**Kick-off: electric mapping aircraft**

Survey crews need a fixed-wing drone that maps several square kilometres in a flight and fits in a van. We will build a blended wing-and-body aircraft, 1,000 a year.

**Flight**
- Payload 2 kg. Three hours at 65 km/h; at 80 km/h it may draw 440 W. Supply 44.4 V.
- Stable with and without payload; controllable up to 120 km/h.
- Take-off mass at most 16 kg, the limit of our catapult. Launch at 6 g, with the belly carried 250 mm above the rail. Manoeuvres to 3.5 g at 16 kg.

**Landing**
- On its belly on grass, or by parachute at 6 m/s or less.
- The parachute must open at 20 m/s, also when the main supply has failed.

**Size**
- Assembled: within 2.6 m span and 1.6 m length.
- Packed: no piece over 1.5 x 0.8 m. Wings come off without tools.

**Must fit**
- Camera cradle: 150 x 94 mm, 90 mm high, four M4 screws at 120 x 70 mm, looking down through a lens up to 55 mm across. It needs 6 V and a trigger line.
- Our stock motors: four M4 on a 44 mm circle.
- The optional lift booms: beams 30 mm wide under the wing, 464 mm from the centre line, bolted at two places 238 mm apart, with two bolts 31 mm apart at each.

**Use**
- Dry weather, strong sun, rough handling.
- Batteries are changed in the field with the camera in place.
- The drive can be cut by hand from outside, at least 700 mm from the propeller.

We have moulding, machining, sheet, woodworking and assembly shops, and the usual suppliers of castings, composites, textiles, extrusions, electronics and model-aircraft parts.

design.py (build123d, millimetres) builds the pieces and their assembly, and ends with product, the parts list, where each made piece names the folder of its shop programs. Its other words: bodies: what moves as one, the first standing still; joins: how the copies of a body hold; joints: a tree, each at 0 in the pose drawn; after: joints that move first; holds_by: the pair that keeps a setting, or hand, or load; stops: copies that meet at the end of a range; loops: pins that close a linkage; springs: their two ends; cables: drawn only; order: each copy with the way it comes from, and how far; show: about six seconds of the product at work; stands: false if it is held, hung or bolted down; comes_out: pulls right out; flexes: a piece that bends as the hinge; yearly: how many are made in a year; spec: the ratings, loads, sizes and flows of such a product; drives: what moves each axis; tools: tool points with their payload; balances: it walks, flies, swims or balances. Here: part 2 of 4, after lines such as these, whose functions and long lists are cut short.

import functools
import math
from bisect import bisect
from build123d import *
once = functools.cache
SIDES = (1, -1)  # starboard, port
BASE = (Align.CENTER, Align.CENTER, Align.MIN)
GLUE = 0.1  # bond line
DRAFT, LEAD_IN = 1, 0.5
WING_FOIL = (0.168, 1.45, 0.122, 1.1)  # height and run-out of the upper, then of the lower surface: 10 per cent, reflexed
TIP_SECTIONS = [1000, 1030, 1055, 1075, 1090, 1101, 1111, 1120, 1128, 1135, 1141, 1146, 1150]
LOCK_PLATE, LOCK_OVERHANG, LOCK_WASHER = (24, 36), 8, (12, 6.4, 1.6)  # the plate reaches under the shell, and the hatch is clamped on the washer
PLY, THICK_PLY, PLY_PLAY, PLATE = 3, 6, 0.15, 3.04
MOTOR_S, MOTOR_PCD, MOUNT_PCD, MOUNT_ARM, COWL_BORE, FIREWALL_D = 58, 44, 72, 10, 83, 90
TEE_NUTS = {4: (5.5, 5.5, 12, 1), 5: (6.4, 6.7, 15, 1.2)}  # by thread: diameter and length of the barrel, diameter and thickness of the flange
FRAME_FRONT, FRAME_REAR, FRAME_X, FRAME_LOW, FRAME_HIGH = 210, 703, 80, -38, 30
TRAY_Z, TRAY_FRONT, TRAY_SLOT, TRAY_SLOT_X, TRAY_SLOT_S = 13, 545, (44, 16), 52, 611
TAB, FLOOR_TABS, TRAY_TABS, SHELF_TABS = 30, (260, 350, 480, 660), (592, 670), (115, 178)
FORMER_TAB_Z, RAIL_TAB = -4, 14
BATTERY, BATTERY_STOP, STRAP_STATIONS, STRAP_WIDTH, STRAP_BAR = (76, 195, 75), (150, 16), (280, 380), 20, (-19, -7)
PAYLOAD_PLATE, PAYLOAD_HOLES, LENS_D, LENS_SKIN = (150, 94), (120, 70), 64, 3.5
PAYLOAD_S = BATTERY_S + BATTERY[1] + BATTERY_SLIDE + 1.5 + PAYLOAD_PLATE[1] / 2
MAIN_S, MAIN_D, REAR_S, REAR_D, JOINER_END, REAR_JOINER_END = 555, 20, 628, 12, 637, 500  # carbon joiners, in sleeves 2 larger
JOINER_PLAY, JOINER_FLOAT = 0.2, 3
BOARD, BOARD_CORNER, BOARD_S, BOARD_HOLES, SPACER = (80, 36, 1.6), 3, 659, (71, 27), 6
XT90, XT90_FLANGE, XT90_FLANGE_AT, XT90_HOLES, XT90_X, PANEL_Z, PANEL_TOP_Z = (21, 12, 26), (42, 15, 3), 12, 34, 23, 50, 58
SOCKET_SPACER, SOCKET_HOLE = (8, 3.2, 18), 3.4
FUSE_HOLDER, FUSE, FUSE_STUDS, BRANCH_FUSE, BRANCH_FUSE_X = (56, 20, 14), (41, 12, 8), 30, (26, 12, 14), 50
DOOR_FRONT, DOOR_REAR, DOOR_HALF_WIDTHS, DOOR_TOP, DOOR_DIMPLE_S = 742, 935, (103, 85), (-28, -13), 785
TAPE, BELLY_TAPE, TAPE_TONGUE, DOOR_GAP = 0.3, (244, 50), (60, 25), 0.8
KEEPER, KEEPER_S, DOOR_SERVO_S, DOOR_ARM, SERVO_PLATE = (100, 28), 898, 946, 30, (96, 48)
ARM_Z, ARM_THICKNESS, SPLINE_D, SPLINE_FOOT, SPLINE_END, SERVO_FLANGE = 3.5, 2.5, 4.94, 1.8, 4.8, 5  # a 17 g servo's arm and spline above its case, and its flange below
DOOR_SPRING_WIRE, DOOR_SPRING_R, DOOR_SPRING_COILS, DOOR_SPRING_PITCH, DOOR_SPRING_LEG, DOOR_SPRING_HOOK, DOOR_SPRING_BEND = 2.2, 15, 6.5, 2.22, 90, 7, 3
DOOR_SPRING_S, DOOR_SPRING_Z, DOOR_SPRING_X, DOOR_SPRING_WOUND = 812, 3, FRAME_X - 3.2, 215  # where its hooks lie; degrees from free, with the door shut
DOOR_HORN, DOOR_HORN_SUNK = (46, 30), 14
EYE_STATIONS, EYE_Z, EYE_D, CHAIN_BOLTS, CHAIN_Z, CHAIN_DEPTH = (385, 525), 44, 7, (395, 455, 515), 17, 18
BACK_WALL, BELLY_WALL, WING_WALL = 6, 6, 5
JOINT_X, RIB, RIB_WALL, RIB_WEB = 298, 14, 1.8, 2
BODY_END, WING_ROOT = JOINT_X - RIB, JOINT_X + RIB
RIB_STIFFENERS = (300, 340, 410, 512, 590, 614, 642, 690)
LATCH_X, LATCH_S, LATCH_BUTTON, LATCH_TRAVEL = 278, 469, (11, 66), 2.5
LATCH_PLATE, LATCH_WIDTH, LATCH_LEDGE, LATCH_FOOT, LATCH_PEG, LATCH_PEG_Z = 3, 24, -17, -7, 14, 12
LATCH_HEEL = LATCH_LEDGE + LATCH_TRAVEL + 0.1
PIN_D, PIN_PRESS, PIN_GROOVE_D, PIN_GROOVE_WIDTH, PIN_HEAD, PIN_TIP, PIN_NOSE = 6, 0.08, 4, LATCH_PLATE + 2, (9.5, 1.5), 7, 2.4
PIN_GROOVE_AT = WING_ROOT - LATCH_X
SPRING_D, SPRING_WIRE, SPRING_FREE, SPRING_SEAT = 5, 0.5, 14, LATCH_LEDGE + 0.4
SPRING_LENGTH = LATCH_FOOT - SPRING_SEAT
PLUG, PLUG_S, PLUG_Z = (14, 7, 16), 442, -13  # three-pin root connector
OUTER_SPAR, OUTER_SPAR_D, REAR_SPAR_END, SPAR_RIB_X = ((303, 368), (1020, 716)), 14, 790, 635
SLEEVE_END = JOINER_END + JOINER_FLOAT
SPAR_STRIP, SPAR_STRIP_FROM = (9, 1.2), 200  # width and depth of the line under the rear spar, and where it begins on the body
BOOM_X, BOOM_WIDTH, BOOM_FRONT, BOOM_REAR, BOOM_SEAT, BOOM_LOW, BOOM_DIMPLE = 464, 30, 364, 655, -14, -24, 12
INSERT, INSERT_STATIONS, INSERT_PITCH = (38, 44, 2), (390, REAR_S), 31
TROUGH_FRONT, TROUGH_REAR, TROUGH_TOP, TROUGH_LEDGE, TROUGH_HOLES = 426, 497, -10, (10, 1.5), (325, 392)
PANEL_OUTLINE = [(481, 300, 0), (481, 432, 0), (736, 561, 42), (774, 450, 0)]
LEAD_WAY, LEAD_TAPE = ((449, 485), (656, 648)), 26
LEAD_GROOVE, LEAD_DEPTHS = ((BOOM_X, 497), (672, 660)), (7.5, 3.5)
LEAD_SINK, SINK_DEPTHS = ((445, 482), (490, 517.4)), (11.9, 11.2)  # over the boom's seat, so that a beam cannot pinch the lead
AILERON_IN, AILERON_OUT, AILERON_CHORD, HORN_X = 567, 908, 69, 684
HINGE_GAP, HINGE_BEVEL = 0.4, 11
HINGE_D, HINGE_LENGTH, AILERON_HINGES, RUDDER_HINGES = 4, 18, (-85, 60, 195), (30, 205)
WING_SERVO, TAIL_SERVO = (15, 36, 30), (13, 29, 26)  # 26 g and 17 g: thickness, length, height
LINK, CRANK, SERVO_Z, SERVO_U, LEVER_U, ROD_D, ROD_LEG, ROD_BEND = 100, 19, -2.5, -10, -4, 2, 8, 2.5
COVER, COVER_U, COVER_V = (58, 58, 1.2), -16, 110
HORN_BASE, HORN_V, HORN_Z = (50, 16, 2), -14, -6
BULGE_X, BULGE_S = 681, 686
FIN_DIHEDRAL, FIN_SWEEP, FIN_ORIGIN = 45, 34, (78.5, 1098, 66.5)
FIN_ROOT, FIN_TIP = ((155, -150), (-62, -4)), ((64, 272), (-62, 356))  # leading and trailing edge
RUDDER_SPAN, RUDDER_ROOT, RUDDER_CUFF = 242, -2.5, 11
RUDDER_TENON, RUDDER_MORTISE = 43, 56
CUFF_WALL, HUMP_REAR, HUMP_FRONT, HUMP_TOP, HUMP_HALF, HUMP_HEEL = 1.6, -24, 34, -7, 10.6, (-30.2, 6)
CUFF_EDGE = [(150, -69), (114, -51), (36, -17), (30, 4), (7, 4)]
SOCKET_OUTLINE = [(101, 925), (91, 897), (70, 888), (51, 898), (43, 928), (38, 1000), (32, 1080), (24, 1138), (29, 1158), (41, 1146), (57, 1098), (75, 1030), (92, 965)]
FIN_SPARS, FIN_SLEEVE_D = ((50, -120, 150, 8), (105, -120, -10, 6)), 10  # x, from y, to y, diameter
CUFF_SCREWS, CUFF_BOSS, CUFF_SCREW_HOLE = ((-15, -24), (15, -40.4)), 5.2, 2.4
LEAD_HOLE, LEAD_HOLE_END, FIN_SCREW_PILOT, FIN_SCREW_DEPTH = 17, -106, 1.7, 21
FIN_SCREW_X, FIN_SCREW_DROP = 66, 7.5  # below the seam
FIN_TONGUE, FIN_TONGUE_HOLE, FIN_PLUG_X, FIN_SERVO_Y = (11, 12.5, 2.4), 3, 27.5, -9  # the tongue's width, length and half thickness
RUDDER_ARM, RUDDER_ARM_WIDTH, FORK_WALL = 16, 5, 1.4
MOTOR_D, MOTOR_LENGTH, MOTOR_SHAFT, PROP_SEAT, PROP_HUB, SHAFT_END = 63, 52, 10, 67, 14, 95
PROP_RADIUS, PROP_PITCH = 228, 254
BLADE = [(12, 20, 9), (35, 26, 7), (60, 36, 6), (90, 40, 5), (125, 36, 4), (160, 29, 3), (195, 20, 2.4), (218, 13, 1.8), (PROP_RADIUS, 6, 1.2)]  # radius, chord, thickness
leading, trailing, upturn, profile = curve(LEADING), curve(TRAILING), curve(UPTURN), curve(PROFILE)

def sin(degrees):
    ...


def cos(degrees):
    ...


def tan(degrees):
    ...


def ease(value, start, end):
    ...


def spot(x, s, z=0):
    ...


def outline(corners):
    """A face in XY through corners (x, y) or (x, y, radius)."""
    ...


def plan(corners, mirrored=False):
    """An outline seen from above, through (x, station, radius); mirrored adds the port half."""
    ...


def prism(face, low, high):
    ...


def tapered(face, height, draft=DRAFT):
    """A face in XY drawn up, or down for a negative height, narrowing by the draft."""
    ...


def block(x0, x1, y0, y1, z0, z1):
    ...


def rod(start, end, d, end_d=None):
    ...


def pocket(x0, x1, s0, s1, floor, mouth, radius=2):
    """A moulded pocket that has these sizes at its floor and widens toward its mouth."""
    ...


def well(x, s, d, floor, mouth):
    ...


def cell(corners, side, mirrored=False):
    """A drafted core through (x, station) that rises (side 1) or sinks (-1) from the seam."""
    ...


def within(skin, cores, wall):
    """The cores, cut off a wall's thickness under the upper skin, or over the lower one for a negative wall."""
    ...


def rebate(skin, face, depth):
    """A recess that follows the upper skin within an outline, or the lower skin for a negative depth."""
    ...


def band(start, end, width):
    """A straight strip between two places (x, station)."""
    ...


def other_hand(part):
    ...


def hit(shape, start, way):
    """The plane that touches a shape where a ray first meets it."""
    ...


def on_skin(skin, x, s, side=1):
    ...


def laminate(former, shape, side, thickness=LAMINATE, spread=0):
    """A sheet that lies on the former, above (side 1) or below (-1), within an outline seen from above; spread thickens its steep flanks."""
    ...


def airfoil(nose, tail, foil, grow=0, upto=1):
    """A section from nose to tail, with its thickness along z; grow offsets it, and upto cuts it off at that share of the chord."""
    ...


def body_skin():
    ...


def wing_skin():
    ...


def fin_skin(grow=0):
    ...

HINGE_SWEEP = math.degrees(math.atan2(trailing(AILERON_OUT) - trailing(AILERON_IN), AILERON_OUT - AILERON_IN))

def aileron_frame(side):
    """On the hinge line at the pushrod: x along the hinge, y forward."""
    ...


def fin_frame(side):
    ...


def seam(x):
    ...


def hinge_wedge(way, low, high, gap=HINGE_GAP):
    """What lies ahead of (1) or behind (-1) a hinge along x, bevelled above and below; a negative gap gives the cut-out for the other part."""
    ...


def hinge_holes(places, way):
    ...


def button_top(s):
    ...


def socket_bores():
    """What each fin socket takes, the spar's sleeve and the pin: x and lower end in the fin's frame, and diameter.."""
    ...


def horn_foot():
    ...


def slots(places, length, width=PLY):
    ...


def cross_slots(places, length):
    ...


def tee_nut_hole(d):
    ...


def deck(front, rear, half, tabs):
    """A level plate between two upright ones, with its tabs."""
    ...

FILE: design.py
@once
def make_frame_side():
    """x is the station and y the height. An arm runs aft into the parachute's bay, for a spring of the door."""
    hook = DOOR_SPRING_Z + DOOR_SPRING_R
    with BuildPart() as piece:
        with BuildSketch():
            add(outline([(FRAME_FRONT, FRAME_LOW), (FRAME_REAR, FRAME_LOW), (FRAME_REAR, hook - 12, 5), (DOOR_SPRING_S + 8, hook - 7, 5), (DOOR_SPRING_S + 8, FRAME_HIGH, 5), (FRAME_FRONT, FRAME_HIGH)]))
            add(slots([(s, FRAME_LOW + PLY / 2) for s in FLOOR_TABS] + [(s, TRAY_Z + PLY / 2) for s in TRAY_TABS], TAB), mode=Mode.SUBTRACT)
            add(cross_slots([(FRAME_FRONT + PLY / 2, FORMER_TAB_Z), (FRAME_REAR - PLY / 2, FORMER_TAB_Z)], TAB), mode=Mode.SUBTRACT)
            for s, d in ((MAIN_S, MAIN_D), (REAR_S, REAR_D)):
                with Locations((s, 0)):
                    Circle(d / 2 + 1 + GLUE, mode=Mode.SUBTRACT)
            with Locations(*((s, CHAIN_Z) for s in CHAIN_BOLTS)):
                Circle(4.2 / 2, mode=Mode.SUBTRACT)
            with Locations((DOOR_SPRING_S, hook)):
                Circle(DOOR_SPRING_WIRE / 2 + 0.15, mode=Mode.SUBTRACT)
            with Locations(*((s, z) for s in STRAP_STATIONS for z in (STRAP_BAR[0] - 2.5, STRAP_BAR[1] + 2.5))):  # a strap goes out through one and back through the other
                RectangleRounded(STRAP_WIDTH + 4, 5, 1, mode=Mode.SUBTRACT)
            with Locations((242, -7), (330, -7), (475, -14), ((MAIN_S + REAR_S) / 2 + 2, -7)):  # cooling air, and the leads in the last one
                SlotOverall(38, 24, mode=Mode.SUBTRACT)
        extrude(amount=PLY)
    return piece.part


@once
def make_chain_block():
    """Two of them bring a chain plate out under the hatch's seam."""
    with BuildPart() as piece:
        with BuildSketch():
            with Locations((CHAIN_BOLTS[1], CHAIN_Z)):
                RectangleRounded(CHAIN_BOLTS[-1] - CHAIN_BOLTS[0] + 26, 24, 4)
            with Locations(*((s, CHAIN_Z) for s in CHAIN_BOLTS)):
                Circle(4.5 / 2, mode=Mode.SUBTRACT)
        extrude(amount=THICK_PLY)
    return piece.part


@once
def make_chain_plate():
    """Two legs of the harness are spliced to its eyes, 70 ahead of and behind the balance point; it is threaded on the main sleeve and bolted to the frame."""
    front, rear = EYE_STATIONS
    with BuildPart() as piece:
        with BuildSketch():
            SlotCenterPoint(((front + rear) / 2, CHAIN_Z), (rear, CHAIN_Z), CHAIN_DEPTH)
            SlotCenterPoint(((rear + MAIN_S) / 2, CHAIN_Z / 2), (MAIN_S, 0), CHAIN_DEPTH)
            for s in EYE_STATIONS:
                SlotCenterPoint((s, (CHAIN_Z + EYE_Z) / 2), (s, EYE_Z), CHAIN_DEPTH)
            with Locations((MAIN_S, 0)):
                Circle(MAIN_D / 2 + 6)
                Circle(MAIN_D / 2 + 1 + GLUE, mode=Mode.SUBTRACT)
            with Locations(*((s, EYE_Z) for s in EYE_STATIONS)):
                Circle(EYE_D / 2, mode=Mode.SUBTRACT)
            with Locations(*((s, CHAIN_Z) for s in CHAIN_BOLTS)):
                Circle(4.2 / 2, mode=Mode.SUBTRACT)
        extrude(amount=PLATE)
    return piece.part


def payload_holes():
    return [(i * PAYLOAD_HOLES[0] / 2, j * PAYLOAD_HOLES[1] / 2) for i in SIDES for j in SIDES]


@once
def make_battery_floor():
    with BuildPart() as piece:
        with BuildSketch():
            add(deck(FRAME_FRONT + PLY, FRAME_REAR - PLY, FRAME_X, FLOOR_TABS))
            with Locations(spot(0, PAYLOAD_S)):
                Circle(LENS_D / 2, mode=Mode.SUBTRACT)
                with Locations(*payload_holes()):
                    Circle(TEE_NUTS[4][2] / 2 + 0.5, mode=Mode.SUBTRACT)
            with Locations(*(spot(side * 40, s) for s in (275, 370, 582, 660) for side in SIDES)):
                Circle(25, mode=Mode.SUBTRACT)
        extrude(amount=PLY)
    return piece.part


@once
def make_battery_stop():
    """Behind the packs; it takes their thrust at launch."""
    with BuildPart() as piece:
        with BuildSketch():
            RectangleRounded(*BATTERY_STOP, 3)
        extrude(amount=THICK_PLY)
    return piece.part


@once
def make_payload_plate():
    """The camera's cradle is screwed to its four M4 nuts."""
    with BuildPart() as piece:
        with BuildSketch():
            RectangleRounded(*PAYLOAD_PLATE, 4)
            Circle(LENS_D / 2, mode=Mode.SUBTRACT)
            with Locations(*payload_holes()):
                Circle(tee_nut_hole(4), mode=Mode.SUBTRACT)
        extrude(amount=THICK_PLY)
    return piece.part


def board_holes():
    return [(i * BOARD_HOLES[0] / 2, j * BOARD_HOLES[1] / 2) for i in SIDES for j in SIDES]


@once
def make_avionics_tray():
    with BuildPart() as piece:
        with BuildSketch():
            add(deck(TRAY_FRONT, FRAME_REAR - PLY, FRAME_X, TRAY_TABS))
            with Locations(*(spot(x, BOARD_S + y) for x, y in board_holes())):
                Circle(3.4 / 2, mode=Mode.SUBTRACT)
            with Locations(*(spot(side * TRAY_SLOT_X, TRAY_SLOT_S) for side in SIDES)):
                SlotOverall(*TRAY_SLOT, mode=Mode.SUBTRACT)
        extrude(amount=PLY)
    return piece.part


@once
def make_lock_plate():
    with BuildPart() as piece:
        with BuildSketch():
            with Locations((0, LOCK_PLATE[1] / 2 - LOCK_OVERHANG)):
                RectangleRounded(*LOCK_PLATE, 3)
            Circle(tee_nut_hole(5), mode=Mode.SUBTRACT)
        extrude(amount=THICK_PLY)
    return piece.part


@once
def make_door_keeper():
    """Lies flush in the door, so that the bag slides over it; the bolt swings in under it from starboard."""
    with BuildPart() as piece:
        with BuildSketch():
            RectangleRounded(*KEEPER, 3)
        extrude(amount=PLY)
    return piece.part


@once
def make_door_horn():
    """Stands in the door, takes a spring's hook and guides the bag; y is the height above its foot."""
    (long, high), half = DOOR_HORN, DOOR_HORN[0] / 2
    with BuildPart() as piece:
        with BuildSketch():
            add(outline([(-half, 0), (half, 0), (half, DOOR_HORN_SUNK), (5, high, 4), (-5, high, 4), (-half, DOOR_HORN_SUNK)]))
            with Locations((0, DOOR_SPRING_Z - DOOR_SPRING_R - horn_foot())):
                Circle(DOOR_SPRING_WIRE / 2 + 0.15, mode=Mode.SUBTRACT)
        extrude(amount=PLY)
    return piece.part


@once
def make_door_servo_plate():
    """The servo's shaft is at the origin."""
    thick, long, _ = TAIL_SERVO
    with BuildPart() as piece:
        with BuildSketch():
            with Locations((0, DOOR_SERVO_S - DOOR_REAR + 4 - SERVO_PLATE[1] / 2)):
                RectangleRounded(*SERVO_PLATE, 3)
            add(slots([(0, 7 - long / 2)], thick, long), mode=Mode.SUBTRACT)
        extrude(amount=PLY)
    return piece.part


@once
def make_right_door_spring():
    """A hairpin between frame and door, which opens the door against the air. z is the coil's axis, and the legs run along -x; the coil is drawn as a ring."""
    r, wire, length = DOOR_SPRING_R, DOOR_SPRING_WIRE / 2, DOOR_SPRING_COILS * DOOR_SPRING_PITCH
    with BuildPart() as piece:
        with BuildSketch(Plane.XZ):
            with Locations((r, length / 2)):
                SlotCenterToCenter(length, DOOR_SPRING_WIRE + 0.1, rotation=90)
        revolve(axis=Axis.Z)
        for y, z, way in ((r, 0, -1), (-r, length, 1)):
            with BuildLine() as leg:
                FilletPolyline((0, y, z), (-DOOR_SPRING_LEG, y, z), (-DOOR_SPRING_LEG, y, z + way * DOOR_SPRING_HOOK), radius=DOOR_SPRING_BEND)
            with BuildSketch(Plane((0, y, z), z_dir=(-1, 0, 0))):
                Circle(wire)
            sweep(path=leg.line)
    return piece.part


@once
def make_left_door_spring():
    with BuildPart() as piece:
        add(make_right_door_spring())
        mirror(about=Plane.XY, mode=Mode.REPLACE)
    return piece.part


@once
def make_servo_board():
    """Fused 6 V outputs, each with its pulse, for the five servos and the payload."""
    with BuildPart() as piece:
        with BuildSketch():
            RectangleRounded(*BOARD[:2], BOARD_CORNER)
            with Locations(*board_holes()):
                Circle(3.2 / 2, mode=Mode.SUBTRACT)
        extrude(amount=BOARD[2])
    return piece.part


# ================================================================ wing joint
def rib_blank(x0, start, end, wall=0):
    """The skin of a rib whose inboard face is at x0, from start to end; it narrows outboard, for draft. With a wall, the room inside."""
    tail = trailing(x0 + RIB / 2) + 0.5
    return Solid.make_loft([airfoil(spot(x, leading(x0) + (x - x0) * 0.53), spot(x, tail - (x - x0) * tan(DRAFT)), WING_FOIL,
                                    0.6 - (x - x0) * tan(1.2) - wall, 0.98 if wall else 1) for x in (start, end)], ruled=True)


def across(solid, x, s=0, z=0):
    """Stands a solid that was drawn up from XY on the plane at x, pointing inboard; its x runs aft and its y up."""
    return Plane(spot(x, s, z), x_dir=(0, -1, 0), z_dir=(-1, 0, 0)) * solid


def rib_holes(x0, grow=0):
    web = x0 + RIB + 0.5
    plug = outline([(i * (PLUG[0] / 2 + GLUE + grow), j * (PLUG[1] / 2 + GLUE + grow)) for i, j in ((1, 1), (-1, 1), (-1, -1), (1, -1))])
    pin = PIN_D + (0.3 if x0 < JOINT_X else 0)
    return [rod(spot(web, MAIN_S), spot(x0 - 1, MAIN_S), MAIN_D + 2.1 + 2 * grow, MAIN_D + 2.4 + 2 * grow),
            rod(spot(web, REAR_S), spot(x0 - 1, REAR_S), REAR_D + 2.2 + 2 * grow),
            rod(spot(web, LATCH_S), spot(x0 - 6, LATCH_S), pin + 2 * grow, pin + 2 * grow + 0.4 if x0 < JOINT_X else None),
            across(prism(plug, 0, RIB + 1.5), web, PLUG_S, PLUG_Z)]


def rib(x0, pin_boss_end):
    """A tray with its web outboard, a boss for the main sleeve and one for the lock pin, and cross stiffeners."""
    web = x0 + RIB - RIB_WEB
    with BuildPart() as room:
        add(rib_blank(x0, x0 - 1, web, RIB_WALL))
        stiffener = outline([(0.7, 40), (-0.7, 40), (-0.7, -40), (0.7, -40)])
        add([across(tapered(stiffener, RIB - 2, 0.6), web + 0.5, s) for s in RIB_STIFFENERS], mode=Mode.SUBTRACT)
    with BuildPart() as tray:
        add(rib_blank(x0, x0, x0 + RIB))
        add(room.part, mode=Mode.SUBTRACT)
        add(rod(spot(web + 1, MAIN_S), spot(x0 + 0.5, MAIN_S), MAIN_D + 6, MAIN_D + 5.6))
        add(rod(spot(web + 1, LATCH_S), spot(pin_boss_end, LATCH_S), PIN_D + 4.4, PIN_D + 3.9))
    return tray.part


@once
def make_right_body_rib():
    root, reach = JOINT_X - 1, JOINT_X - 1 - (LATCH_X - 4)
    inner, outer = LATCH_WIDTH / 2 + 0.1, LATCH_WIDTH / 2 + 2
    with BuildPart() as piece:
        add(rib(BODY_END, LATCH_X + LATCH_PLATE / 2 + 0.2))
        # guide, spring seat and stop peg of the latch
        guide = outline([(outer, 16), (inner, 16), (inner, LATCH_LEDGE + 0.2), (-inner, LATCH_LEDGE + 0.2), (-inner, 16), (-outer, 16),
                         (-outer, LATCH_LEDGE - 1.7), (outer, LATCH_LEDGE - 1.7)])
        add(across(tapered(guide, reach, 0.6), root, LATCH_S))
        peg = outline([(i * LATCH_PEG / 2, j * 1.1) for i, j in ((1, 1), (-1, 1), (-1, -1), (1, -1))])
        add(across(tapered(peg, reach - 1, 0.6), root, LATCH_S, LATCH_PEG_Z))
        add(rib_holes(BODY_END), mode=Mode.SUBTRACT)
    return piece.part


def spar_line(x):
    """The station of the outer spar."""
    (x0, s0), (x1, s1) = OUTER_SPAR
    return s0 + (s1 - s0) * (x - x0) / (x1 - x0)


def spar_hole(x0, x1, grow=0):
    """What the slanting outer spar needs of a rib between two places, seen along the span: x is the station."""
    slope = spar_line(1) - spar_line(0)
    with BuildSketch() as hole:
        with Locations((spar_line((x0 + x1) / 2), 0)):
            SlotOverall(OUTER_SPAR_D * math.hypot(1, slope) + slope * (x1 - x0) + 2 * (GLUE + grow), OUTER_SPAR_D + 2 * (GLUE + grow))
    return hole.face()


@once
def make_right_wing_rib():
    seat = (OUTER_SPAR[0][0] - 3, WING_ROOT)
    with BuildPart() as piece:
        add(rib(JOINT_X, JOINT_X + 1))
        add(across(tapered(spar_hole(*seat, 2), RIB - 2, 0.6), WING_ROOT - 1))  # socket of the outer spar
        add([*rib_holes(JOINT_X), across(Pos(0, 0, RIB + 0.5) * tapered(spar_hole(*seat, 0.15), -RIB - 1, 0.6), WING_ROOT + 0.5)], mode=Mode.SUBTRACT)
    return piece.part


def make_left_body_rib():
    return other_hand(make_right_body_rib())


def make_left_wing_rib():
    return other_hand(make_right_wing_rib())


@once
def make_wing_latch():
    """A sprung slider with a flush button; x runs aft from the lock pin, y up, z across."""
    half, (wide, long) = LATCH_WIDTH / 2, LATCH_BUTTON
    top = {x: button_top(LATCH_S + x) for x in (-long / 2, -half, half, long / 2)}
    with BuildPart() as piece:
        with BuildSketch():
            add(outline([(-half + 1, LATCH_FOOT), (half - 1, LATCH_FOOT), (half - 1, top[half] - 1), (-half + 1, top[-half] - 1)]))
            with Locations((0, 2.3)):  # the lower end of this slot lies in the pin's groove
                SlotOverall(4.6 + PIN_GROOVE_D, PIN_D + 0.6, rotation=90, mode=Mode.SUBTRACT)
            with Locations((0, LATCH_PEG_Z - 0.9 + 2.4)):
                Rectangle(LATCH_PEG + 1, 4.8, mode=Mode.SUBTRACT)
        extrude(amount=LATCH_PLATE / 2, both=True)
        button = outline([(-long / 2, top[-long / 2]), *((x, z - (3.2 if abs(x) == half else 2.5)) for x, z in top.items()), (long / 2, top[long / 2])])
        flanges = [outline([(way * half, LATCH_HEEL), (way * half, top[way * half] - 1), (way * (half - 2.5), top[way * half] - 1), (way * (half - 2.5), LATCH_HEEL)])
                   for way in SIDES]
        for way in SIDES:
            add([tapered(button, way * wide / 2), *(tapered(flange, way * 3.9) for flange in flanges)])
        with Locations((0, LATCH_FOOT - 2.5)):  # spigot in the spring
            Box(2.2, 6, LATCH_PLATE)
    return piece.part


@once
def make_lock_pin():
    """Knurled, and pressed through the wing rib up to its head."""
    r, groove, (head, high) = (PIN_D + PIN_PRESS) / 2, PIN_GROOVE_WIDTH / 2, PIN_HEAD
    with BuildPart() as piece:
        with BuildSketch(Plane.XZ):
            Polygon((0, -high), (head / 2, -high), (head / 2, 0), (r, 0), (r, PIN_GROOVE_AT - groove), (PIN_GROOVE_D / 2, PIN_GROOVE_AT - groove),
                    (PIN_GROOVE_D / 2, PIN_GROOVE_AT + groove), (r, PIN_GROOVE_AT + groove), (r, PIN_GROOVE_AT + groove + 1),
                    (PIN_NOSE / 2, PIN_GROOVE_AT + groove + PIN_TIP), (0, PIN_GROOVE_AT + groove + PIN_TIP), align=None)
        revolve(axis=Axis.Z)
    return piece.part


@once
def make_latch_spring():
    return tube(SPRING_D, SPRING_D - 2 * SPRING_WIRE, SPRING_LENGTH)


# ================================================================ wing
def wing_tubes():
    """The carbon tubes of the starboard wing: start, end, diameter. With both ribs they are bonded into one frame, on a jig that has the body's joiners,
    and that is laid between the wing's halves.."""
    return [(spot(JOINT_X, MAIN_S), spot(SLEEVE_END, MAIN_S), MAIN_D + 2), (spot(JOINT_X, REAR_S), spot(SLEEVE_END, REAR_S), REAR_D + 2),
            (spot(REAR_JOINER_END + JOINER_FLOAT, REAR_S), spot(REAR_SPAR_END, REAR_S), REAR_D), (*(spot(*end) for end in OUTER_SPAR), OUTER_SPAR_D)]


def spar_rib_outline(grow=0):
    front, rear = spar_line(SPAR_RIB_X) - 18 - grow, REAR_S + 13 + grow
    upper = [(front, 12 + grow, 4), (MAIN_S, 16 + grow, 40), (rear, 10.5 + grow, 4)]
    return outline(upper + [(s, -z, r) for s, z, r in upper[::-1]])


@once
def make_spar_rib():
    """Passes the outer spar's load to both sleeves."""
    with BuildPart() as piece:
        with BuildSketch():
            add(spar_rib_outline())
            add(spar_hole(SPAR_RIB_X - THICK_PLY, SPAR_RIB_X), mode=Mode.SUBTRACT)
            for s, d in ((MAIN_S, MAIN_D), (REAR_S, REAR_D)):
                with Locations((s, 0)):
                    Circle(d / 2 + 1 + GLUE, mode=Mode.SUBTRACT)
        extrude(amount=THICK_PLY)
    return piece.part


def insert_seats(side):
    seats = [on_skin(wing_skin(), BOOM_X, s) for s in INSERT_STATIONS]
    return [Plane(Vector(side * p.origin.X, p.origin.Y, p.origin.Z + 0.2), x_dir=(p.x_dir.X, side * p.x_dir.Y, side * p.x_dir.Z),
                  z_dir=(side * p.z_dir.X, p.z_dir.Y, p.z_dir.Z)).location for p in seats]


@once
def cover_seat():
    """The outer face of the starboard servo cover, z into the wing."""
    centre = (aileron_frame(1) * Pos(COVER_U, COVER_V, 0)).position
    skin = on_skin(wing_skin(), centre.X, -centre.Y, -1)
    along = Vector(cos(HINGE_SWEEP), -sin(HINGE_SWEEP), 0)
    return Plane(skin.origin + skin.z_dir * 0.2, x_dir=along - skin.z_dir * along.dot(skin.z_dir), z_dir=-skin.z_dir)


def groove(start, end, width, depths, steps=4):
    """A channel that follows the underside of the wing, with its depth at each end."""
    a, b = spot(*start), spot(*end)
    side, wires = (b - a).normalized().cross(Vector(0, 0, 1)), []
    for k in range(steps + 1):
        p = a + (b - a) * (k / steps)
        floor = on_skin(wing_skin(), max(p.X, WING_ROOT + 1), -p.Y, -1).origin.Z + depths[0] + (depths[1] - depths[0]) * k / steps
        wires.append(Wire.make_polygon([p + side * (way * w) + Vector(0, 0, z) for way, w, z in
                                        ((1, width / 2, floor), (-1, width / 2, floor), (-1, width / 2 + 1, -40), (1, width / 2 + 1, -40))]))
    return Solid.make_loft(wires)


def bulge():
    """The blister on the upper skin over the servo."""
    with BuildPart() as blister:
        with BuildSketch():
            Ellipse(38, 61)
            split(bisect_by=Plane.YZ)
        revolve(axis=Axis.Y)
        split(bisect_by=Plane.XY.offset(31))
    return on_skin(wing_skin(), BULGE_X, BULGE_S) * Pos(0, 0, -34) * blister.part


def panel_blank(grow):
    face = plan(PANEL_OUTLINE)
    return prism(Face(face.outer_wire().offset_2d(grow, Kind.INTERSECTION)) if grow else face, -40, 0)


def aileron_blank(gap, inner, outer):
    return (aileron_frame(1) * hinge_wedge(-1, -200, 300, gap)) & block(inner, outer, -600, -1100, -25, 25)


@once
def beyond_chord(side):
    """All that lies above (1) or below (-1) the seam between the wing's halves, which follows the chord up the tip."""
    with BuildPart() as half:
        with BuildSketch(Plane.XZ):
            with BuildLine():
                tip = Spline([(x, upturn(x)) for x in (*TIP_SECTIONS[1:], 1160)], tangents=[(1, 0), (1, 1)])
                Polyline(tip @ 1, (1300, (tip @ 1).Y), (1300, 200 * side), (200, 200 * side), (200, 0), tip @ 0)
            make_face()
        extrude(amount=1200)
    return half.part


def wing_pockets():
    """The pockets that go through the lower half into the upper: for the lock pin's head with the plug, and for the servo."""
    thick, long, high = WING_SERVO
    return [pocket(JOINT_X, WING_ROOT + PIN_HEAD[1] + 1, PLUG_S - PLUG[0] / 2 - 1, LATCH_S + 6, 6, -40, 0.5),
            aileron_frame(1) * pocket(SERVO_U - high - 0.3, 5, -LINK - long + 1.5, -LINK + 14.5, SERVO_Z + thick / 2 + GLUE, -40, 0.5)]


@once
def wing_cells(side):
    """The hollows of the starboard wing's upper (1) or lower (-1) half, between ribs and the beds of the tubes.."""
    def nose(x):
        return leading(x) + 15

    def tail(x):
        return trailing(x) - 95

    def spar(aft):
        return lambda x: spar_line(x) + aft

    def level(s):
        return lambda x: s
    main, rear = (level(MAIN_S - 14.5), level(MAIN_S + 14.5)), (level(REAR_S - 10.5), level(REAR_S + 10.5))
    ahead, behind, panel = spar(-11.5), spar(11.5), spar(-33)
    root, boom, rib = WING_ROOT + 5, (BOOM_X - 24, BOOM_X + 32), (SPAR_RIB_X - THICK_PLY - 5, SLEEVE_END + 4)
    bays = [(root, boom[0], nose, ahead), (root, boom[0], main[1], rear[0]), (root, boom[0], rear[1], tail), (boom[1], rib[0], main[1], rear[0]),
            (boom[1], rib[0], rear[1], tail), (boom[1], rib[0], nose, panel), (rib[1], 715, nose, panel), (rib[1], 760, behind, rear[0]), (726, REAR_SPAR_END, rear[1], tail),
            *((x0, x1, *edges) for x0, x1 in ((REAR_SPAR_END + 5, 920), (925, 1050)) for edges in ((nose, ahead), (behind, tail)))]
    if side > 0:
        bays += [(root, 605, behind, main[0]), (720, REAR_SPAR_END, nose, spar(-22)), (rib[1], 721, level(BULGE_S + 26), tail)]
    else:
        bays += [(root, boom[0], level(TROUGH_REAR + TROUGH_LEDGE[0] + 3), main[0]), (boom[1], 605, behind, main[0])]
    cores = [cell([(x0, front(x0)), (x1, front(x1)), (x1, back(x1)), (x0, back(x0))], side) for x0, x1, front, back in bays]
    ridge = groove(*LEAD_GROOVE, 14, [depth + 4 for depth in LEAD_DEPTHS])
    return [part for solid in within(wing_skin(), cores, side * WING_WALL) for part in (solid if side > 0 else solid - ridge).solids()]


@once
def wing_rooms(side):
    """What the core forms in one half of the starboard wing: the cells, and the beds of tubes, spar rib and hinges.."""
    seat = pocket(SPAR_RIB_X - THICK_PLY - GLUE, SPAR_RIB_X + GLUE, spar_line(SPAR_RIB_X) - 25, REAR_S + 20, side * 17, -side * 5, 0.5)
    beds = [rod(start, end + (end - start).normalized() * GLUE, d + 2 * GLUE) for start, end, d in wing_tubes()]
    return [*wing_cells(side), *beds, seat & across(prism(spar_rib_outline(GLUE), 0, 20), SPAR_RIB_X + 7),
            *(aileron_frame(1) * hole for hole in hinge_holes(AILERON_HINGES, 1)), *(wing_pockets() if side > 0 else [])]


@once
def wing_outside():
    """The skin with its blister, the aileron's cut-out and the seats of the boom inserts."""
    with BuildPart() as outside:
        add(wing_skin())
        add(bulge())
        add(aileron_blank(-HINGE_GAP, AILERON_IN - 4, AILERON_OUT + 2.5).solids(), mode=Mode.SUBTRACT)
        wide, long, thick = INSERT
        for seat in insert_seats(1):
            bosses = [(seat * Pos(0, way * INSERT_PITCH / 2, -7)).position for way in SIDES]
            add([seat * block(-wide / 2 - 0.4, wide / 2 + 0.4, -long / 2 - 0.4, long / 2 + 0.4, -thick - GLUE, 8),
                 *(well(p.X, -p.Y, 9.4, p.Z - 6.5, 40) for p in bosses)], mode=Mode.SUBTRACT)
    return outside.part

@once
def underside_outside():
    """The skin with what the cavity forms below: the trough with its ledge, the seats of boom strip, panel and servo cover, and the grooves."""
    half, (ledge, deep) = BOOM_WIDTH / 2 + GLUE, TROUGH_LEDGE
    holes = [on_skin(wing_skin(), x, s, -1).origin for x in TROUGH_HOLES for s in (TROUGH_FRONT - ledge / 2, TROUGH_REAR + ledge / 2)]
    middle = (TROUGH_FRONT + TROUGH_REAR) / 2
    with BuildPart() as outside:
        add(wing_outside())
        add(beyond_chord(1), mode=Mode.SUBTRACT)
        add([*wing_pockets(), pocket(JOINT_X, BOOM_X - half + 1, TROUGH_FRONT, TROUGH_REAR, TROUGH_TOP, -40, 4),
             *rebate(wing_skin(), band((WING_ROOT, middle), (BOOM_X, middle), TROUGH_REAR - TROUGH_FRONT + 2 * ledge), -deep), *(well(p.X, -p.Y, 3, p.Z + 4, -40) for p in holes),
             pocket(BOOM_X - half, BOOM_X + half, BOOM_FRONT - GLUE, BOOM_REAR + GLUE, BOOM_SEAT + GLUE, -40, 8), panel_blank(0.6),
             groove(*LEAD_GROOVE, 6, LEAD_DEPTHS), groove(*LEAD_SINK, 8, SINK_DEPTHS), groove((JOINT_X, REAR_S), (REAR_SPAR_END, REAR_S), SPAR_STRIP[0], (SPAR_STRIP[1],) * 2),
             cover_seat() * block(-COVER[0] / 2 - 0.3, COVER[0] / 2 + 0.3, -COVER[1] / 2 - 0.3, COVER[1] / 2 + 0.3, -5, COVER[2] + GLUE)], mode=Mode.SUBTRACT)
    return outside.part


@once
def make_right_wing():
    with BuildPart() as piece:
        add(wing_outside())
        add(beyond_chord(-1), mode=Mode.SUBTRACT)
        for room in wing_rooms(1):
            add(room, mode=Mode.SUBTRACT)
    return piece.part


@once
def make_right_wing_underside():
    with BuildPart() as piece:
        add(underside_outside())
        for room in wing_rooms(-1):
            add(room, mode=Mode.SUBTRACT)
    return piece.part


@once
def aileron_moulding():
    wide, long, thick = HORN_BASE
    with BuildPart() as piece:
        add(wing_skin())
        add(aileron_blank(HINGE_GAP, AILERON_IN, AILERON_OUT).solids(), mode=Mode.INTERSECT)
        seats = [pocket(LEVER_U - wide / 2 - 0.3, LEVER_U + wide / 2 + 0.3, -HORN_V - long / 2 - 0.2, -HORN_V + long / 2 + 0.2, HORN_Z + thick / 2 + 0.05, -20, 0.5),
                 pocket(LEVER_U - 1.2, LEVER_U + 1.2, -HORN_V - 5.4, -HORN_V + 5.4, HORN_Z + 6.2, -20, 0.5)]
        add([aileron_frame(1) * seat for seat in seats], mode=Mode.SUBTRACT)
    return piece.part


@once
def make_right_aileron():
    with BuildPart() as piece:
        add(aileron_moulding())
        add([aileron_frame(1) * hole for hole in hinge_holes(AILERON_HINGES, -1)], mode=Mode.SUBTRACT)
    return piece.part


@once
def panel_outside():
    with BuildPart() as outside:
        add(wing_skin())
        add(panel_blank(0), mode=Mode.INTERSECT)
    return outside.part


def panel_cells():
    return [solid for solid in wing_cells(-1) if plan(PANEL_OUTLINE).is_inside((solid.center().X, solid.center().Y))]


@once
def make_right_wing_panel():
    with BuildPart() as piece:
        add(panel_outside())
        add(panel_cells(), mode=Mode.SUBTRACT)
    return piece.part


@once
def make_right_lead_tape():
    with BuildSketch() as strip:
        add(band(*LEAD_WAY, LEAD_TAPE))
        split(bisect_by=Plane.YZ.offset(BOOM_X + BOOM_WIDTH / 2 + 1))
        with Locations(aileron_frame(1) * Pos(COVER_U, COVER_V, 0)):
            Rectangle(COVER[0] + 2, COVER[1] + 2, mode=Mode.SUBTRACT)
    with BuildPart() as piece:
        add(laminate(wing_skin() & block(470, 700, -480, -680, -40, -8), strip.face(), -1, TAPE))
    return piece.part


def cover_blister(half, deep, start, end, past):
    middle = -COVER_U + LEVER_U + 1
    floor = [(middle + half - 1, end, -deep), (middle - half + 1, end, -deep), (middle - half + 1, -4, -deep), (middle + half - 1, -4, -deep)]
    mouth = [(middle + half, end, past), (middle - half, end, past), (middle - half, start, past), (middle + half, start, past)]
    return Solid.make_loft([Wire.make_polygon(floor), Wire.make_polygon(mouth)], ruled=True)


def cover_room():
    return cover_blister(7.3, 10.5, 21.5, -COVER[1] / 2 - 3, COVER[2] + 0.1)


@once
def make_right_servo_cover():
    """A plate with a blister over the servo arm, open aft for the pushrod."""
    wide, long, thick = COVER
    with BuildPart() as piece:
        with BuildSketch():
            RectangleRounded(wide, long, 2)
        extrude(amount=thick)
        add(cover_blister(8.5, 11.7, 23, -long / 2, 0.6))
        add(cover_room(), mode=Mode.SUBTRACT)
    return piece.part


def make_left_wing():
    return other_hand(make_right_wing())


def make_left_wing_underside():
    return other_hand(make_right_wing_underside())


def make_left_aileron():
    return other_hand(make_right_aileron())


def make_left_wing_panel():
    return other_hand(make_right_wing_panel())


def make_left_lead_tape():
    return other_hand(make_right_lead_tape())


def make_left_servo_cover():
    return other_hand(make_right_servo_cover())


@once
def make_boom_strip():
    """Fills the seat of the optional lift boom; the servo lead crosses above it, sunk into the wing."""
    with BuildPart() as piece:
        add(pocket(-BOOM_WIDTH / 2 + 0.2, BOOM_WIDTH / 2 - 0.2, BOOM_FRONT + 0.2, BOOM_REAR - 0.2, BOOM_LOW, BOOM_SEAT, 8))
        fillet(piece.edges().group_by(Axis.Z)[0], 3)
        add([well(0, s, BOOM_DIMPLE, BOOM_LOW + 2, -30) for s in (BOOM_FRONT + 15, BOOM_REAR - 15)], mode=Mode.SUBTRACT)
    return piece.part


@once
def make_boom_insert():
    """The square plate that takes the bolts of the optional lift boom."""
    wide, long, thick = INSERT
    with BuildPart() as piece:
        with BuildSketch():
            RectangleRounded(wide, long, 3)
        extrude(amount=-thick)
        bosses = [(0, way * INSERT_PITCH / 2) for way in SIDES]
        add([rod((x, y, -1), (x, y, -12), 7, 6.6) for x, y in bosses])
        add([rod((x, y, -thick), (x, y, -12), 3.2, 3.4) for x, y in bosses], mode=Mode.SUBTRACT)
    return piece.part


@once
def make_aileron_horn():
    """x runs forward from the hinge, y up, z along the hinge."""
    wide, long, thick = HORN_BASE
    with BuildPart() as piece:
        with BuildSketch():
            add(outline([(HORN_V + 5, HORN_Z + 6), (HORN_V - 5, HORN_Z + 6), (HORN_V - 5, HORN_Z), (HORN_V - 7, HORN_Z), (-2, -CRANK - 4, 3),
                         (5, -CRANK - 3, 3), (3.5, -CRANK + 3, 3), (HORN_V + 6, HORN_Z), (HORN_V + 5, HORN_Z)]))
            with Locations((0, -CRANK)):
                Circle(ROD_D / 2 + 0.1, mode=Mode.SUBTRACT)
        extrude(amount=1, both=True)
        base = outline([(HORN_V + i * long / 2, HORN_Z + j * thick / 2) for i, j in ((1, 1), (-1, 1), (-1, -1), (1, -1))])
        add([tapered(base, way * wide / 2, 0.6) for way in SIDES])
    return piece.part


@once
def make_pushrod():
    with BuildPart() as piece:
        with BuildLine() as path:
            FilletPolyline((-ROD_LEG, 0), (0, 0), (0, LINK), (-ROD_LEG, LINK), radius=ROD_BEND)
        with BuildSketch(Plane.YZ.offset(-ROD_LEG)):
            Circle(ROD_D / 2)
        sweep(path=path.line)
    return piece.part


# ================================================================ tail
def along_hinge(solid):
    """Turns what was drawn for a hinge along x, with y forward, into a fin's frame."""
    return Plane((0, 0, 0), x_dir=(0, 1, 0), z_dir=(0, 0, -1)) * solid


def rudder_blank(gap, root, span):
    rake = tan(FIN_SWEEP)
    return along_hinge(hinge_wedge(-1, -60, 400, gap)) & prism(outline([(20, root), (20, span - 20 * rake), (-90, span + 90 * rake), (-90, root)]), -25, 25)


def fin_spars():
    """The holes that two core pins leave in the fin."""
    return [rod((x, start, 0), (x, end + 1, 0), d + 2 * GLUE) for x, start, end, d in FIN_SPARS]


@once
def fin_outside():
    floor = CUFF_WALL + 0.4
    with BuildPart() as outside:
        add(fin_skin())
        (lead_x, lead_y), (trail_x, trail_y) = FIN_TIP
        blank = outline([(HUMP_FRONT + 0.3, seam(HUMP_FRONT) + floor), (170, seam(170) + floor), (lead_x + 20, lead_y - 60), (lead_x + 1, lead_y - 2, 22),
                         (trail_x - 2, trail_y), (trail_x - 2, -2), (6.5, -2), (6.5, HUMP_TOP + 0.3), (HUMP_FRONT + 0.3, HUMP_TOP + 0.3)])
        add(prism(blank, -20, 20), mode=Mode.INTERSECT)
        add(rudder_blank(-HINGE_GAP, -30, RUDDER_SPAN + 3).solids(), mode=Mode.SUBTRACT)
    return outside.part


@once
def make_fin():
    with BuildPart() as piece:
        add(fin_outside())
        add(fin_spars(), mode=Mode.SUBTRACT)
        add([along_hinge(hole) for hole in hinge_holes(RUDDER_HINGES, 1)], mode=Mode.SUBTRACT)
    return piece.part


def rudder_section(corners, y, length, draft):
    """A symmetric section across the ruddervator at y, drawn toward its root."""
    return Plane.XZ.offset(-y) * tapered(outline(corners + [(x, -z) for x, z in corners[::-1] if z]), length, draft)


def rudder_tenon(grow, length):
    corners = [(-2.2 + grow, 0), (-3.2 + grow, 5 + grow), (-length, 5 + grow - (length - 3.2) * tan(4.3))]
    return rudder_section(corners, RUDDER_CUFF + 1, RUDDER_CUFF - RUDDER_ROOT - 1.1 + grow, DRAFT)


@once
def rudder_moulding():
    with BuildPart() as piece:
        add(fin_skin())
        add(rudder_blank(HINGE_GAP, RUDDER_CUFF + GLUE, RUDDER_SPAN).solids(), mode=Mode.INTERSECT)
        add(rudder_tenon(0, RUDDER_TENON))
    return piece.part


@once
def make_ruddervator():
    with BuildPart() as piece:
        add(rudder_moulding())
        add([along_hinge(hole) for hole in hinge_holes(RUDDER_HINGES, -1)], mode=Mode.SUBTRACT)
    return piece.part


def fork_foot():
    return FIN_SERVO_Y + ARM_Z - 0.2


@once
def make_rudder_cuff():
    """Caps the ruddervator's root. The servo's arm lies in a fork under it, which takes its torque and centres the root on the shaft."""
    half, deep = RUDDER_ARM_WIDTH / 2 + 0.05, RUDDER_ROOT - fork_foot()
    tip = -RUDDER_ARM - half
    with BuildPart() as piece:
        add(rudder_section([(-HINGE_GAP, 0), (-1.7, 6.7), (-62, 2)], RUDDER_CUFF, RUDDER_CUFF - RUDDER_ROOT, DRAFT))
        add(Plane.XZ.offset(-RUDDER_ROOT - 0.5) * tapered(outline([(-3.4, half + FORK_WALL), (tip - FORK_WALL, half + FORK_WALL, 2), (tip - FORK_WALL, -half - FORK_WALL, 2),
                                                                   (-3.4, -half - FORK_WALL)]), deep + 0.5))
        add([rudder_tenon(GLUE, RUDDER_MORTISE), block(0, tip, RUDDER_ROOT - 0.4, fork_foot() - 1, -half, half)], mode=Mode.SUBTRACT)
    return piece.part


def hump_outline(inset):
    rear, front = HUMP_REAR + inset, HUMP_FRONT - inset
    heel_y, knee_x = HUMP_HEEL
    return outline([(rear, heel_y + 0.5 * inset), (knee_x, seam(knee_x) + inset + 0.2), (front, seam(front) + inset + 0.2), (front, HUMP_TOP - inset), (rear, HUMP_TOP - inset)])


def fin_screw_y():
    return seam(FIN_SCREW_X) - FIN_SCREW_DROP


def tongue_outline():
    half, top, end = FIN_TONGUE[0] / 2, seam(FIN_SCREW_X) + 3, seam(FIN_SCREW_X) - FIN_TONGUE[1]
    return outline([(FIN_SCREW_X - half, top), (FIN_SCREW_X + half, top), (FIN_SCREW_X + half, end, 3), (FIN_SCREW_X - half, end, 3)])


@once
def cuff_outside():
    """One half of a fin's root cuff: a band round the foam, and a hump over the servo."""
    band = outline([(10, seam(10) + 0.2), (150, seam(150) + 0.2), *CUFF_EDGE, (CUFF_EDGE[-1][0], -20)])
    with BuildPart() as outside:
        add(fin_skin(CUFF_WALL + GLUE))
        add(tapered(band, 14), mode=Mode.INTERSECT)
        add(tapered(hump_outline(0), HUMP_HALF))
        add(tapered(tongue_outline(), FIN_TONGUE[2]))  # the fin's screw goes through this tongue
        add(rod((FIN_SCREW_X, fin_screw_y(), -1), (FIN_SCREW_X, fin_screw_y(), FIN_TONGUE[2] + 1), FIN_TONGUE_HOLE), mode=Mode.SUBTRACT)
    return outside.part


@once
def cuff_room():
    floor, (thick, long, high) = CUFF_WALL + 0.2, TAIL_SERVO
    foam = outline([(HUMP_FRONT, seam(HUMP_FRONT) + floor), (170, seam(170) + floor), (170, 20), (0, 20), (0, HUMP_TOP), (HUMP_FRONT, HUMP_TOP)])
    with BuildPart() as servo_room:
        add(Pos(0, 0, -1) * tapered(hump_outline(CUFF_WALL), HUMP_HALF - CUFF_WALL + 1))
        add([block(x - 0.6, x + 0.6, -60, 0, thick / 2 + 0.05, 15) for x in (-3, 8, 18)], mode=Mode.SUBTRACT)  # pads that hold the servo
        add([rod((x, y, -1), (x, y, HUMP_HALF), CUFF_BOSS, CUFF_BOSS + 0.3) for x, y in CUFF_SCREWS], mode=Mode.SUBTRACT)
        add([rod((x, y, -1), (x, y, HUMP_HALF - 2), FIN_SCREW_PILOT) for x, y in CUFF_SCREWS])
    with BuildPart() as room:
        add(fin_skin(GLUE))
        add(Pos(0, 0, -1) * tapered(foam, 14), mode=Mode.INTERSECT)
        add(servo_room.part)
        add([rod((x, seam(x) - 4, 0), (x, seam(x) + 4, 0), d + 2 * GLUE) for x, _, _, d in FIN_SPARS])
        add(rod((0, HUMP_TOP - 3, 0), (0, HUMP_TOP + 1, 0), 10))  # servo shaft
        add(Pos(FIN_PLUG_X, seam(FIN_PLUG_X), -1) * tapered(outline([(3.8, 4), (-3.8, 4), (-3.8, -4), (3.8, -4)]), PLUG[0] / 2 + 1.1))
    return room.part


@once
def cuff_moulding():
    with BuildPart() as piece:
        add(cuff_outside())
        add(cuff_room(), mode=Mode.SUBTRACT)
    return piece.part


@once
def make_right_cuff_half():
    """The lid over the servo, screwed to the other half."""
    with BuildPart() as piece:
        add(cuff_moulding())
        add([rod((x, y, -1), (x, y, HUMP_HALF + 1), CUFF_SCREW_HOLE) for x, y in CUFF_SCREWS], mode=Mode.SUBTRACT)
    return piece.part


@once
def make_left_cuff_half():
    with BuildPart() as piece:
        add(cuff_moulding())
        mirror(about=Plane.XY, mode=Mode.REPLACE)
    return piece.part


@once
def tail_deck(lift):
    """The rear body round the starboard socket in the fin's frame, moved out along the hinge."""
    with BuildPart() as tail:
        add(body_skin())
        add(block(-40, 160, -830, -1200, -60, 100), mode=Mode.INTERSECT)
    return Pos(0, lift, 0) * fin_frame(1).inverse() * tail.part


def fairing(wall):
    """The socket's rise from the body to the seam; with a wall, the room under its deck."""
    drop = 2.2 * bool(wall)
    top = airfoil((141, seam(141) - drop), (-190, seam(-190) - drop), (0.085, 1, 0.085, 1), -wall, 0.505 - 0.006 * bool(wall))
    foot = airfoil((166, -166), (-190, -2), (0.125, 1, 0.125, 1), -wall, 0.57 - 0.006 * bool(wall))
    return Solid.make_loft([top, foot], ruled=True)


@once
def socket_outside():
    rim = [(fin_frame(1).inverse() * Pos(on_skin(body_skin(), x, s).origin)).position for x, s in SOCKET_OUTLINE]
    flange = Face(Wire([Edge.make_spline([Vector(p.X, 20, p.Z) for p in rim], periodic=True)]))
    with BuildPart() as outside:
        add(tail_deck(2.2))
        add(Solid.extrude(flange, (0, -200, 0)), mode=Mode.INTERSECT)
        add(fairing(0))
        # the strake under the ruddervator
        blade = [Wire.make_polygon([(front, y, half), (rear, y, half - 0.6), (rear, y, 0.6 - half), (front, y, -half)])
                 for front, rear, y, half in ((HUMP_REAR - 2, -60, HUMP_TOP, 1.6), (HUMP_REAR - 1.2, -78, -50, 2.2))]
        add(Solid.make_loft(blade, ruled=True))
    return outside.part


@once
def socket_room():
    wide, long, half = FIN_TONGUE
    with BuildPart() as room:
        add(fairing(1.7))
        add([rod((x, 0, 0), (x, -140, 0), d + 5.4, d + 2.6) for x, _, d in socket_bores()], mode=Mode.SUBTRACT)
        add(Plane.XZ.offset(40) * Pos(FIN_SCREW_X, 0, 0) * tapered(outline([(2.8, 30), (-2.8, 30), (-2.8, -30), (2.8, -30)]), 60, 0.6), mode=Mode.SUBTRACT)  # rib for the screw
        add([rod((x, seam(x) + 3, 0), (x, seam(x) - 57, 0), d + 0.15, d + 1.4) for x, _, d in socket_bores()])
        slot = outline([(i * (wide / 2 + 1), j * (half + 0.65)) for i, j in ((1, 1), (-1, 1), (-1, -1), (1, -1))])
        add(Plane.XZ.offset(100) * Pos(FIN_SCREW_X, 0, 0) * tapered(slot, -48, 0.6))
        add(Pos(FIN_PLUG_X, seam(FIN_PLUG_X), 0) * block(-PLUG[1] / 2 - GLUE, PLUG[1] / 2 + GLUE, -6, 3, -PLUG[0] / 2 - GLUE, PLUG[0] / 2 + GLUE))
        add(tail_deck(0.15))
    return room.part


@once
def fin_screw_seat():
    """Where the screw that pins the cuff's tongue bears on the socket."""
    wall = hit(fairing(0), (FIN_SCREW_X, fin_screw_y(), 40), (0, 0, -1))
    square = Vector(0, wall.z_dir.Y, wall.z_dir.Z).normalized()
    return Plane(hit(fairing(0), Vector(FIN_SCREW_X, fin_screw_y(), 0) + square * 40, -square).origin, x_dir=(1, 0, 0), z_dir=square).offset(0.2)


@once
def make_right_fin_socket():
    with BuildPart() as piece:
        add(socket_outside())
        add(socket_room(), mode=Mode.SUBTRACT)
        add(fin_screw_seat() * rod((0, 0, 1), (0, 0, -FIN_SCREW_DEPTH), FIN_SCREW_PILOT), mode=Mode.SUBTRACT)
    return piece.part


@once
def make_left_fin_socket():
    with BuildPart() as piece:
        add(make_right_fin_socket())
        mirror(about=Plane.XY, mode=Mode.REPLACE)
    return piece.part


# ================================================================ bought parts
@once
def tube(d, bore, length):
    with BuildPart() as piece:
        with BuildSketch():
            Circle(d / 2)
            Circle(bore / 2, mode=Mode.SUBTRACT)
        extrude(amount=length)
    return piece.part


@once
def joiner(d, length):
    with BuildPart() as piece:
        add(tube(d, d - 2, length))
        chamfer(piece.edges().filter_by(GeomType.CIRCLE).group_by(SortBy.RADIUS)[-1], LEAD_IN)
    return piece.part


def make_fin_spar():
    _, start, end, d = FIN_SPARS[0]
    return joiner(d, end - start)


def fin_sleeve_length():
    x, start, _ = socket_bores()[0]
    return math.floor(seam(x + FIN_SLEEVE_D / 2) - start)


def make_fin_pin():
    _, start, end, d = FIN_SPARS[1]
    return tube(d, d - 2, end - start)


@once
def make_motor_stator():
    """6352 outrunner: z runs forward from its mounting face. Its inside is."""
    with BuildPart() as piece:
        Cylinder(28, 6, align=BASE)
        Cylinder(12, 44, align=BASE)
        with Locations((0, 0, 12)):
            Cylinder(15, 28, align=BASE)
            with PolarLocations(20, 12):
                Box(12, 3.4, 28, align=BASE)
            with PolarLocations(25.6, 12):
                Box(1.6, 10, 28, align=BASE)
        with Locations((0, 0, 9)):
            with PolarLocations(20.5, 12):  # windings
                Box(7.4, 8, 34, align=BASE)
        Hole(8)
        with Locations((0, 0, 0), (0, 0, 39)):
            Cylinder(9.5, 5, align=BASE, mode=Mode.SUBTRACT)
        with PolarLocations(MOTOR_PCD / 2, 4, start_angle=45):
            Cylinder(2, 6, align=BASE, mode=Mode.SUBTRACT)
        with Locations((21, 0), (-21, 0), (0, -21)):
            Cylinder(4.5, 6, align=BASE, mode=Mode.SUBTRACT)
    return piece.part


@once
def make_motor_rotor():
    r, shaft = MOTOR_D / 2, MOTOR_SHAFT / 2 - 0.02
    with BuildPart() as piece:
        with BuildSketch(Plane.XZ):
            Polygon((0, -2), (6.4, -2), (6.4, -0.1), (shaft, -0.1), (shaft, 44.1), (6.4, 44.1), (6.4, 48), (r - 2, 48), (r - 2, 8), (r, 8),
                    (r, MOTOR_LENGTH - 2), (r - 2, MOTOR_LENGTH), (13, MOTOR_LENGTH), (13, PROP_SEAT), (4, PROP_SEAT), (4, SHAFT_END - 1), (3, SHAFT_END), (0, SHAFT_END), align=None)
        revolve(axis=Axis.Z)
        with Locations((0, 0, 12)):
            with PolarLocations(r - 3, 14):  # magnets
                Box(2.4, 10, 28, align=BASE)
        with Locations((0, 0, 47)):
            with PolarLocations(21, 6):
                Cylinder(6, 6, align=BASE, mode=Mode.SUBTRACT)
    return piece.part


@once
def make_propeller():
    """18 x 10 inch, turning clockwise as seen from behind."""
    sections = []
    for radius, chord, thick in BLADE:
        twist = min(math.degrees(math.atan2(PROP_PITCH, 2 * math.pi * radius)), 38) * ease(radius, -10, 45)
        sections.append(Wire.make_ellipse(chord / 2, thick / 2, Plane((radius, 0, PROP_HUB / 2), x_dir=(0, cos(twist), sin(twist)), z_dir=(1, 0, 0))))
    with BuildPart() as piece:
        Cylinder(17, PROP_HUB, align=BASE)
        with PolarLocations(0, 2):
            add(Solid.make_loft(sections))
        Hole(8.1 / 2)
    return piece.part


@once
def servo_case(thick, long, high):
    """The shaft stands at the origin on the case's top, 7 from its end; the case runs toward +y."""
    with BuildPart() as piece:
        with BuildSketch():
            with Locations((0, long / 2 - 7)):
                RectangleRounded(thick, long, 1)
        extrude(amount=-high)
        with BuildSketch(Plane.XY.offset(-SERVO_FLANGE - 2)):
            with Locations((0, long / 2 - 7)):
                Rectangle(thick - 1, long + 10)
            with Locations((0, -9.8), (0, long - 4.2)):
                Circle(1, mode=Mode.SUBTRACT)
        extrude(amount=2)
        Cylinder(4.5, 1.5, align=BASE)
        with Locations((0, 0, 1.5)):
            Hole(2.5, 7)
    return piece.part


def spline(play):
    """A servo's 25-tooth spline, standing up to the end of its shaft."""
    radii = [SPLINE_D / 2 + play - 0.25 * (k % 2) for k in range(50)]
    return prism(outline([(r * cos(k * 360 / 50), r * sin(k * 360 / 50)) for k, r in enumerate(radii)]), SPLINE_FOOT, SPLINE_END)


@once
def make_door_servo_shaft():
    with BuildPart() as piece:
        add([rod((0, 0, -5.4), (0, 0, SPLINE_FOOT), SPLINE_D), spline(-0.02)])
        with Locations((0, 0, SPLINE_END)):
            Hole(2.5 / 2, 6)
    return piece.part


@once
def servo_output(arm, z, thick, width, hole=0):
    """The output shaft with its arm along +x."""
    with BuildPart() as piece:
        add(rod((0, 0, -5.4), (0, 0, z), SPLINE_D))
        with BuildSketch(Plane.XY.offset(z)):
            Circle(4)
            with Locations((arm / 2, 0)):
                SlotCenterToCenter(arm, width)
            if hole:
                with Locations((arm, 0)):
                    Circle(hole / 2, mode=Mode.SUBTRACT)
        extrude(amount=thick)
    return piece.part


@once
def make_door_servo_arm():
    """The door's bolt."""
    with BuildPart() as piece:
        with BuildSketch(Plane.XY.offset(ARM_Z)):
            Circle(4)
            with Locations((DOOR_ARM / 2, 0)):
                SlotCenterToCenter(DOOR_ARM, 6)
        extrude(amount=ARM_THICKNESS)
        add(rod((0, 0, SPLINE_FOOT + 0.2), (0, 0, ARM_Z), 8))
        add(spline(0), mode=Mode.SUBTRACT)
        Hole(2.7 / 2)
    return piece.part


@once
def make_hinge_fork():
    """The fixed half of a barbed hinge point: its pin lies along x, its shank along +y."""
    with BuildPart() as piece:
        add(rod((0, 0, 0), (0, HINGE_LENGTH, 0), HINGE_D))
        add(rod((-1.3, 0, 0), (1.3, 0, 0), 2.9))
        Box(1.3, 4.4, 6, mode=Mode.SUBTRACT)
        add(rod((-1, 0, 0), (1, 0, 0), 1.2))
    return piece.part


@once
def make_hinge_eye():
    with BuildPart() as piece:
        add([rod((0, -2.4, 0), (0, -HINGE_LENGTH, 0), HINGE_D), rod((-0.6, 0, 0), (0.6, 0, 0), 3), block(-0.6, 0.6, -3, 0, -1.2, 1.2)])
        add(rod((-1, 0, 0), (1, 0, 0), 1.26), mode=Mode.SUBTRACT)
    return piece.part


@once
def root_connector(male):
    """A keyed three-pin connector of 2.54 pitch; the halves meet at z = 0."""
    wide, high, long = PLUG
    play = 0 if male else 0.1
    nose = outline([(-5 - play, -2 - play), (5 + play, -2 - play), (5 + play, 0.8 + play), (3.8 + play, 2 + play), (-5 - play, 2 + play)])
    with BuildPart() as piece:
        add(block(-wide / 2, wide / 2, -high / 2, high / 2, 0, long if male else -long + 3))
        add(prism(nose, -6 - play, 0), mode=Mode.ADD if male else Mode.SUBTRACT)
        if male:
            chamfer(piece.edges().group_by(Axis.Z)[0], LEAD_IN)
    return piece.part


@once
def casing(wide, long, high, radius, ports=0, fins=0):
    """An electronic unit or a pack, standing on z = 0, with sockets in its rear end or cooling fins on top."""
    with BuildPart() as piece:
        Box(wide, long, high, align=BASE)
        fillet(piece.edges().filter_by(Axis.Y if high > 40 else Axis.Z), radius)
        if ports:
            with Locations((0, -long / 2, high / 2)):
                with GridLocations(10, 1, ports, 1):
                    Box(8, 3, 4, mode=Mode.SUBTRACT)
        if fins:
            with Locations((0, 0, high)):
                with GridLocations(4, 1, fins, 1):
                    Box(2.2, long - 14, 10, mode=Mode.SUBTRACT)
    return piece.part


@once
def puck(d, high, edge):
    with BuildPart() as piece:
        Cylinder(d / 2, high, align=BASE)
        chamfer(piece.edges().filter_by(GeomType.CIRCLE).sort_by(Axis.Z)[-1], edge)
    return piece.part


@once
def xt90(male):
    """The socket stands on z = 0, with its flange on the spacers; the plug's nose enters it from above."""
    def body(grow):
        return outline([(-8 - grow, -3.5 - grow), (6 + grow, -3.5 - grow), (8 + grow, -1), (8 + grow, 1), (6 + grow, 3.5 + grow), (-8 - grow, 3.5 + grow)])
    with BuildPart() as piece:
        add(prism(body(2.5), XT90[2], XT90[2] + 16) if male else prism(body(2.5), 0, XT90[2]))
        if not male:
            with BuildSketch(Plane.XY.offset(XT90_FLANGE_AT)):
                RectangleRounded(*XT90_FLANGE[:2], 3)
                with GridLocations(XT90_HOLES, 1, 2, 1):
                    Circle(SOCKET_HOLE / 2, mode=Mode.SUBTRACT)
            extrude(amount=XT90_FLANGE[2])
        add(prism(body(0), 14.1, XT90[2]) if male else prism(body(0.05), 14, XT90[2]), mode=Mode.ADD if male else Mode.SUBTRACT)
    return piece.part


@once
def midi_fuse(holder):
    """The holder stands on z = 0; the fuse lies on its two studs, whose nuts are left off."""
    (long, wide, high), seat = FUSE, FUSE_HOLDER[2] - FUSE[2]
    studs = [rod((side * FUSE_STUDS / 2, 0, 0), (side * FUSE_STUDS / 2, 0, FUSE_HOLDER[2]), 5 if holder else 5.2) for side in SIDES]
    with BuildPart() as piece:
        if holder:
            Box(*FUSE_HOLDER, align=BASE)
            add(block(-long / 2 - 0.2, long / 2 + 0.2, -wide / 2 - 0.2, wide / 2 + 0.2, seat, seat + high), mode=Mode.SUBTRACT)
        else:
            add([block(-long / 2, long / 2, -wide / 2, wide / 2, seat, seat + 0.8), block(-8, 8, -wide / 2, wide / 2, seat, seat + high)])
        add(studs, mode=Mode.ADD if holder else Mode.SUBTRACT)
    return piece.part
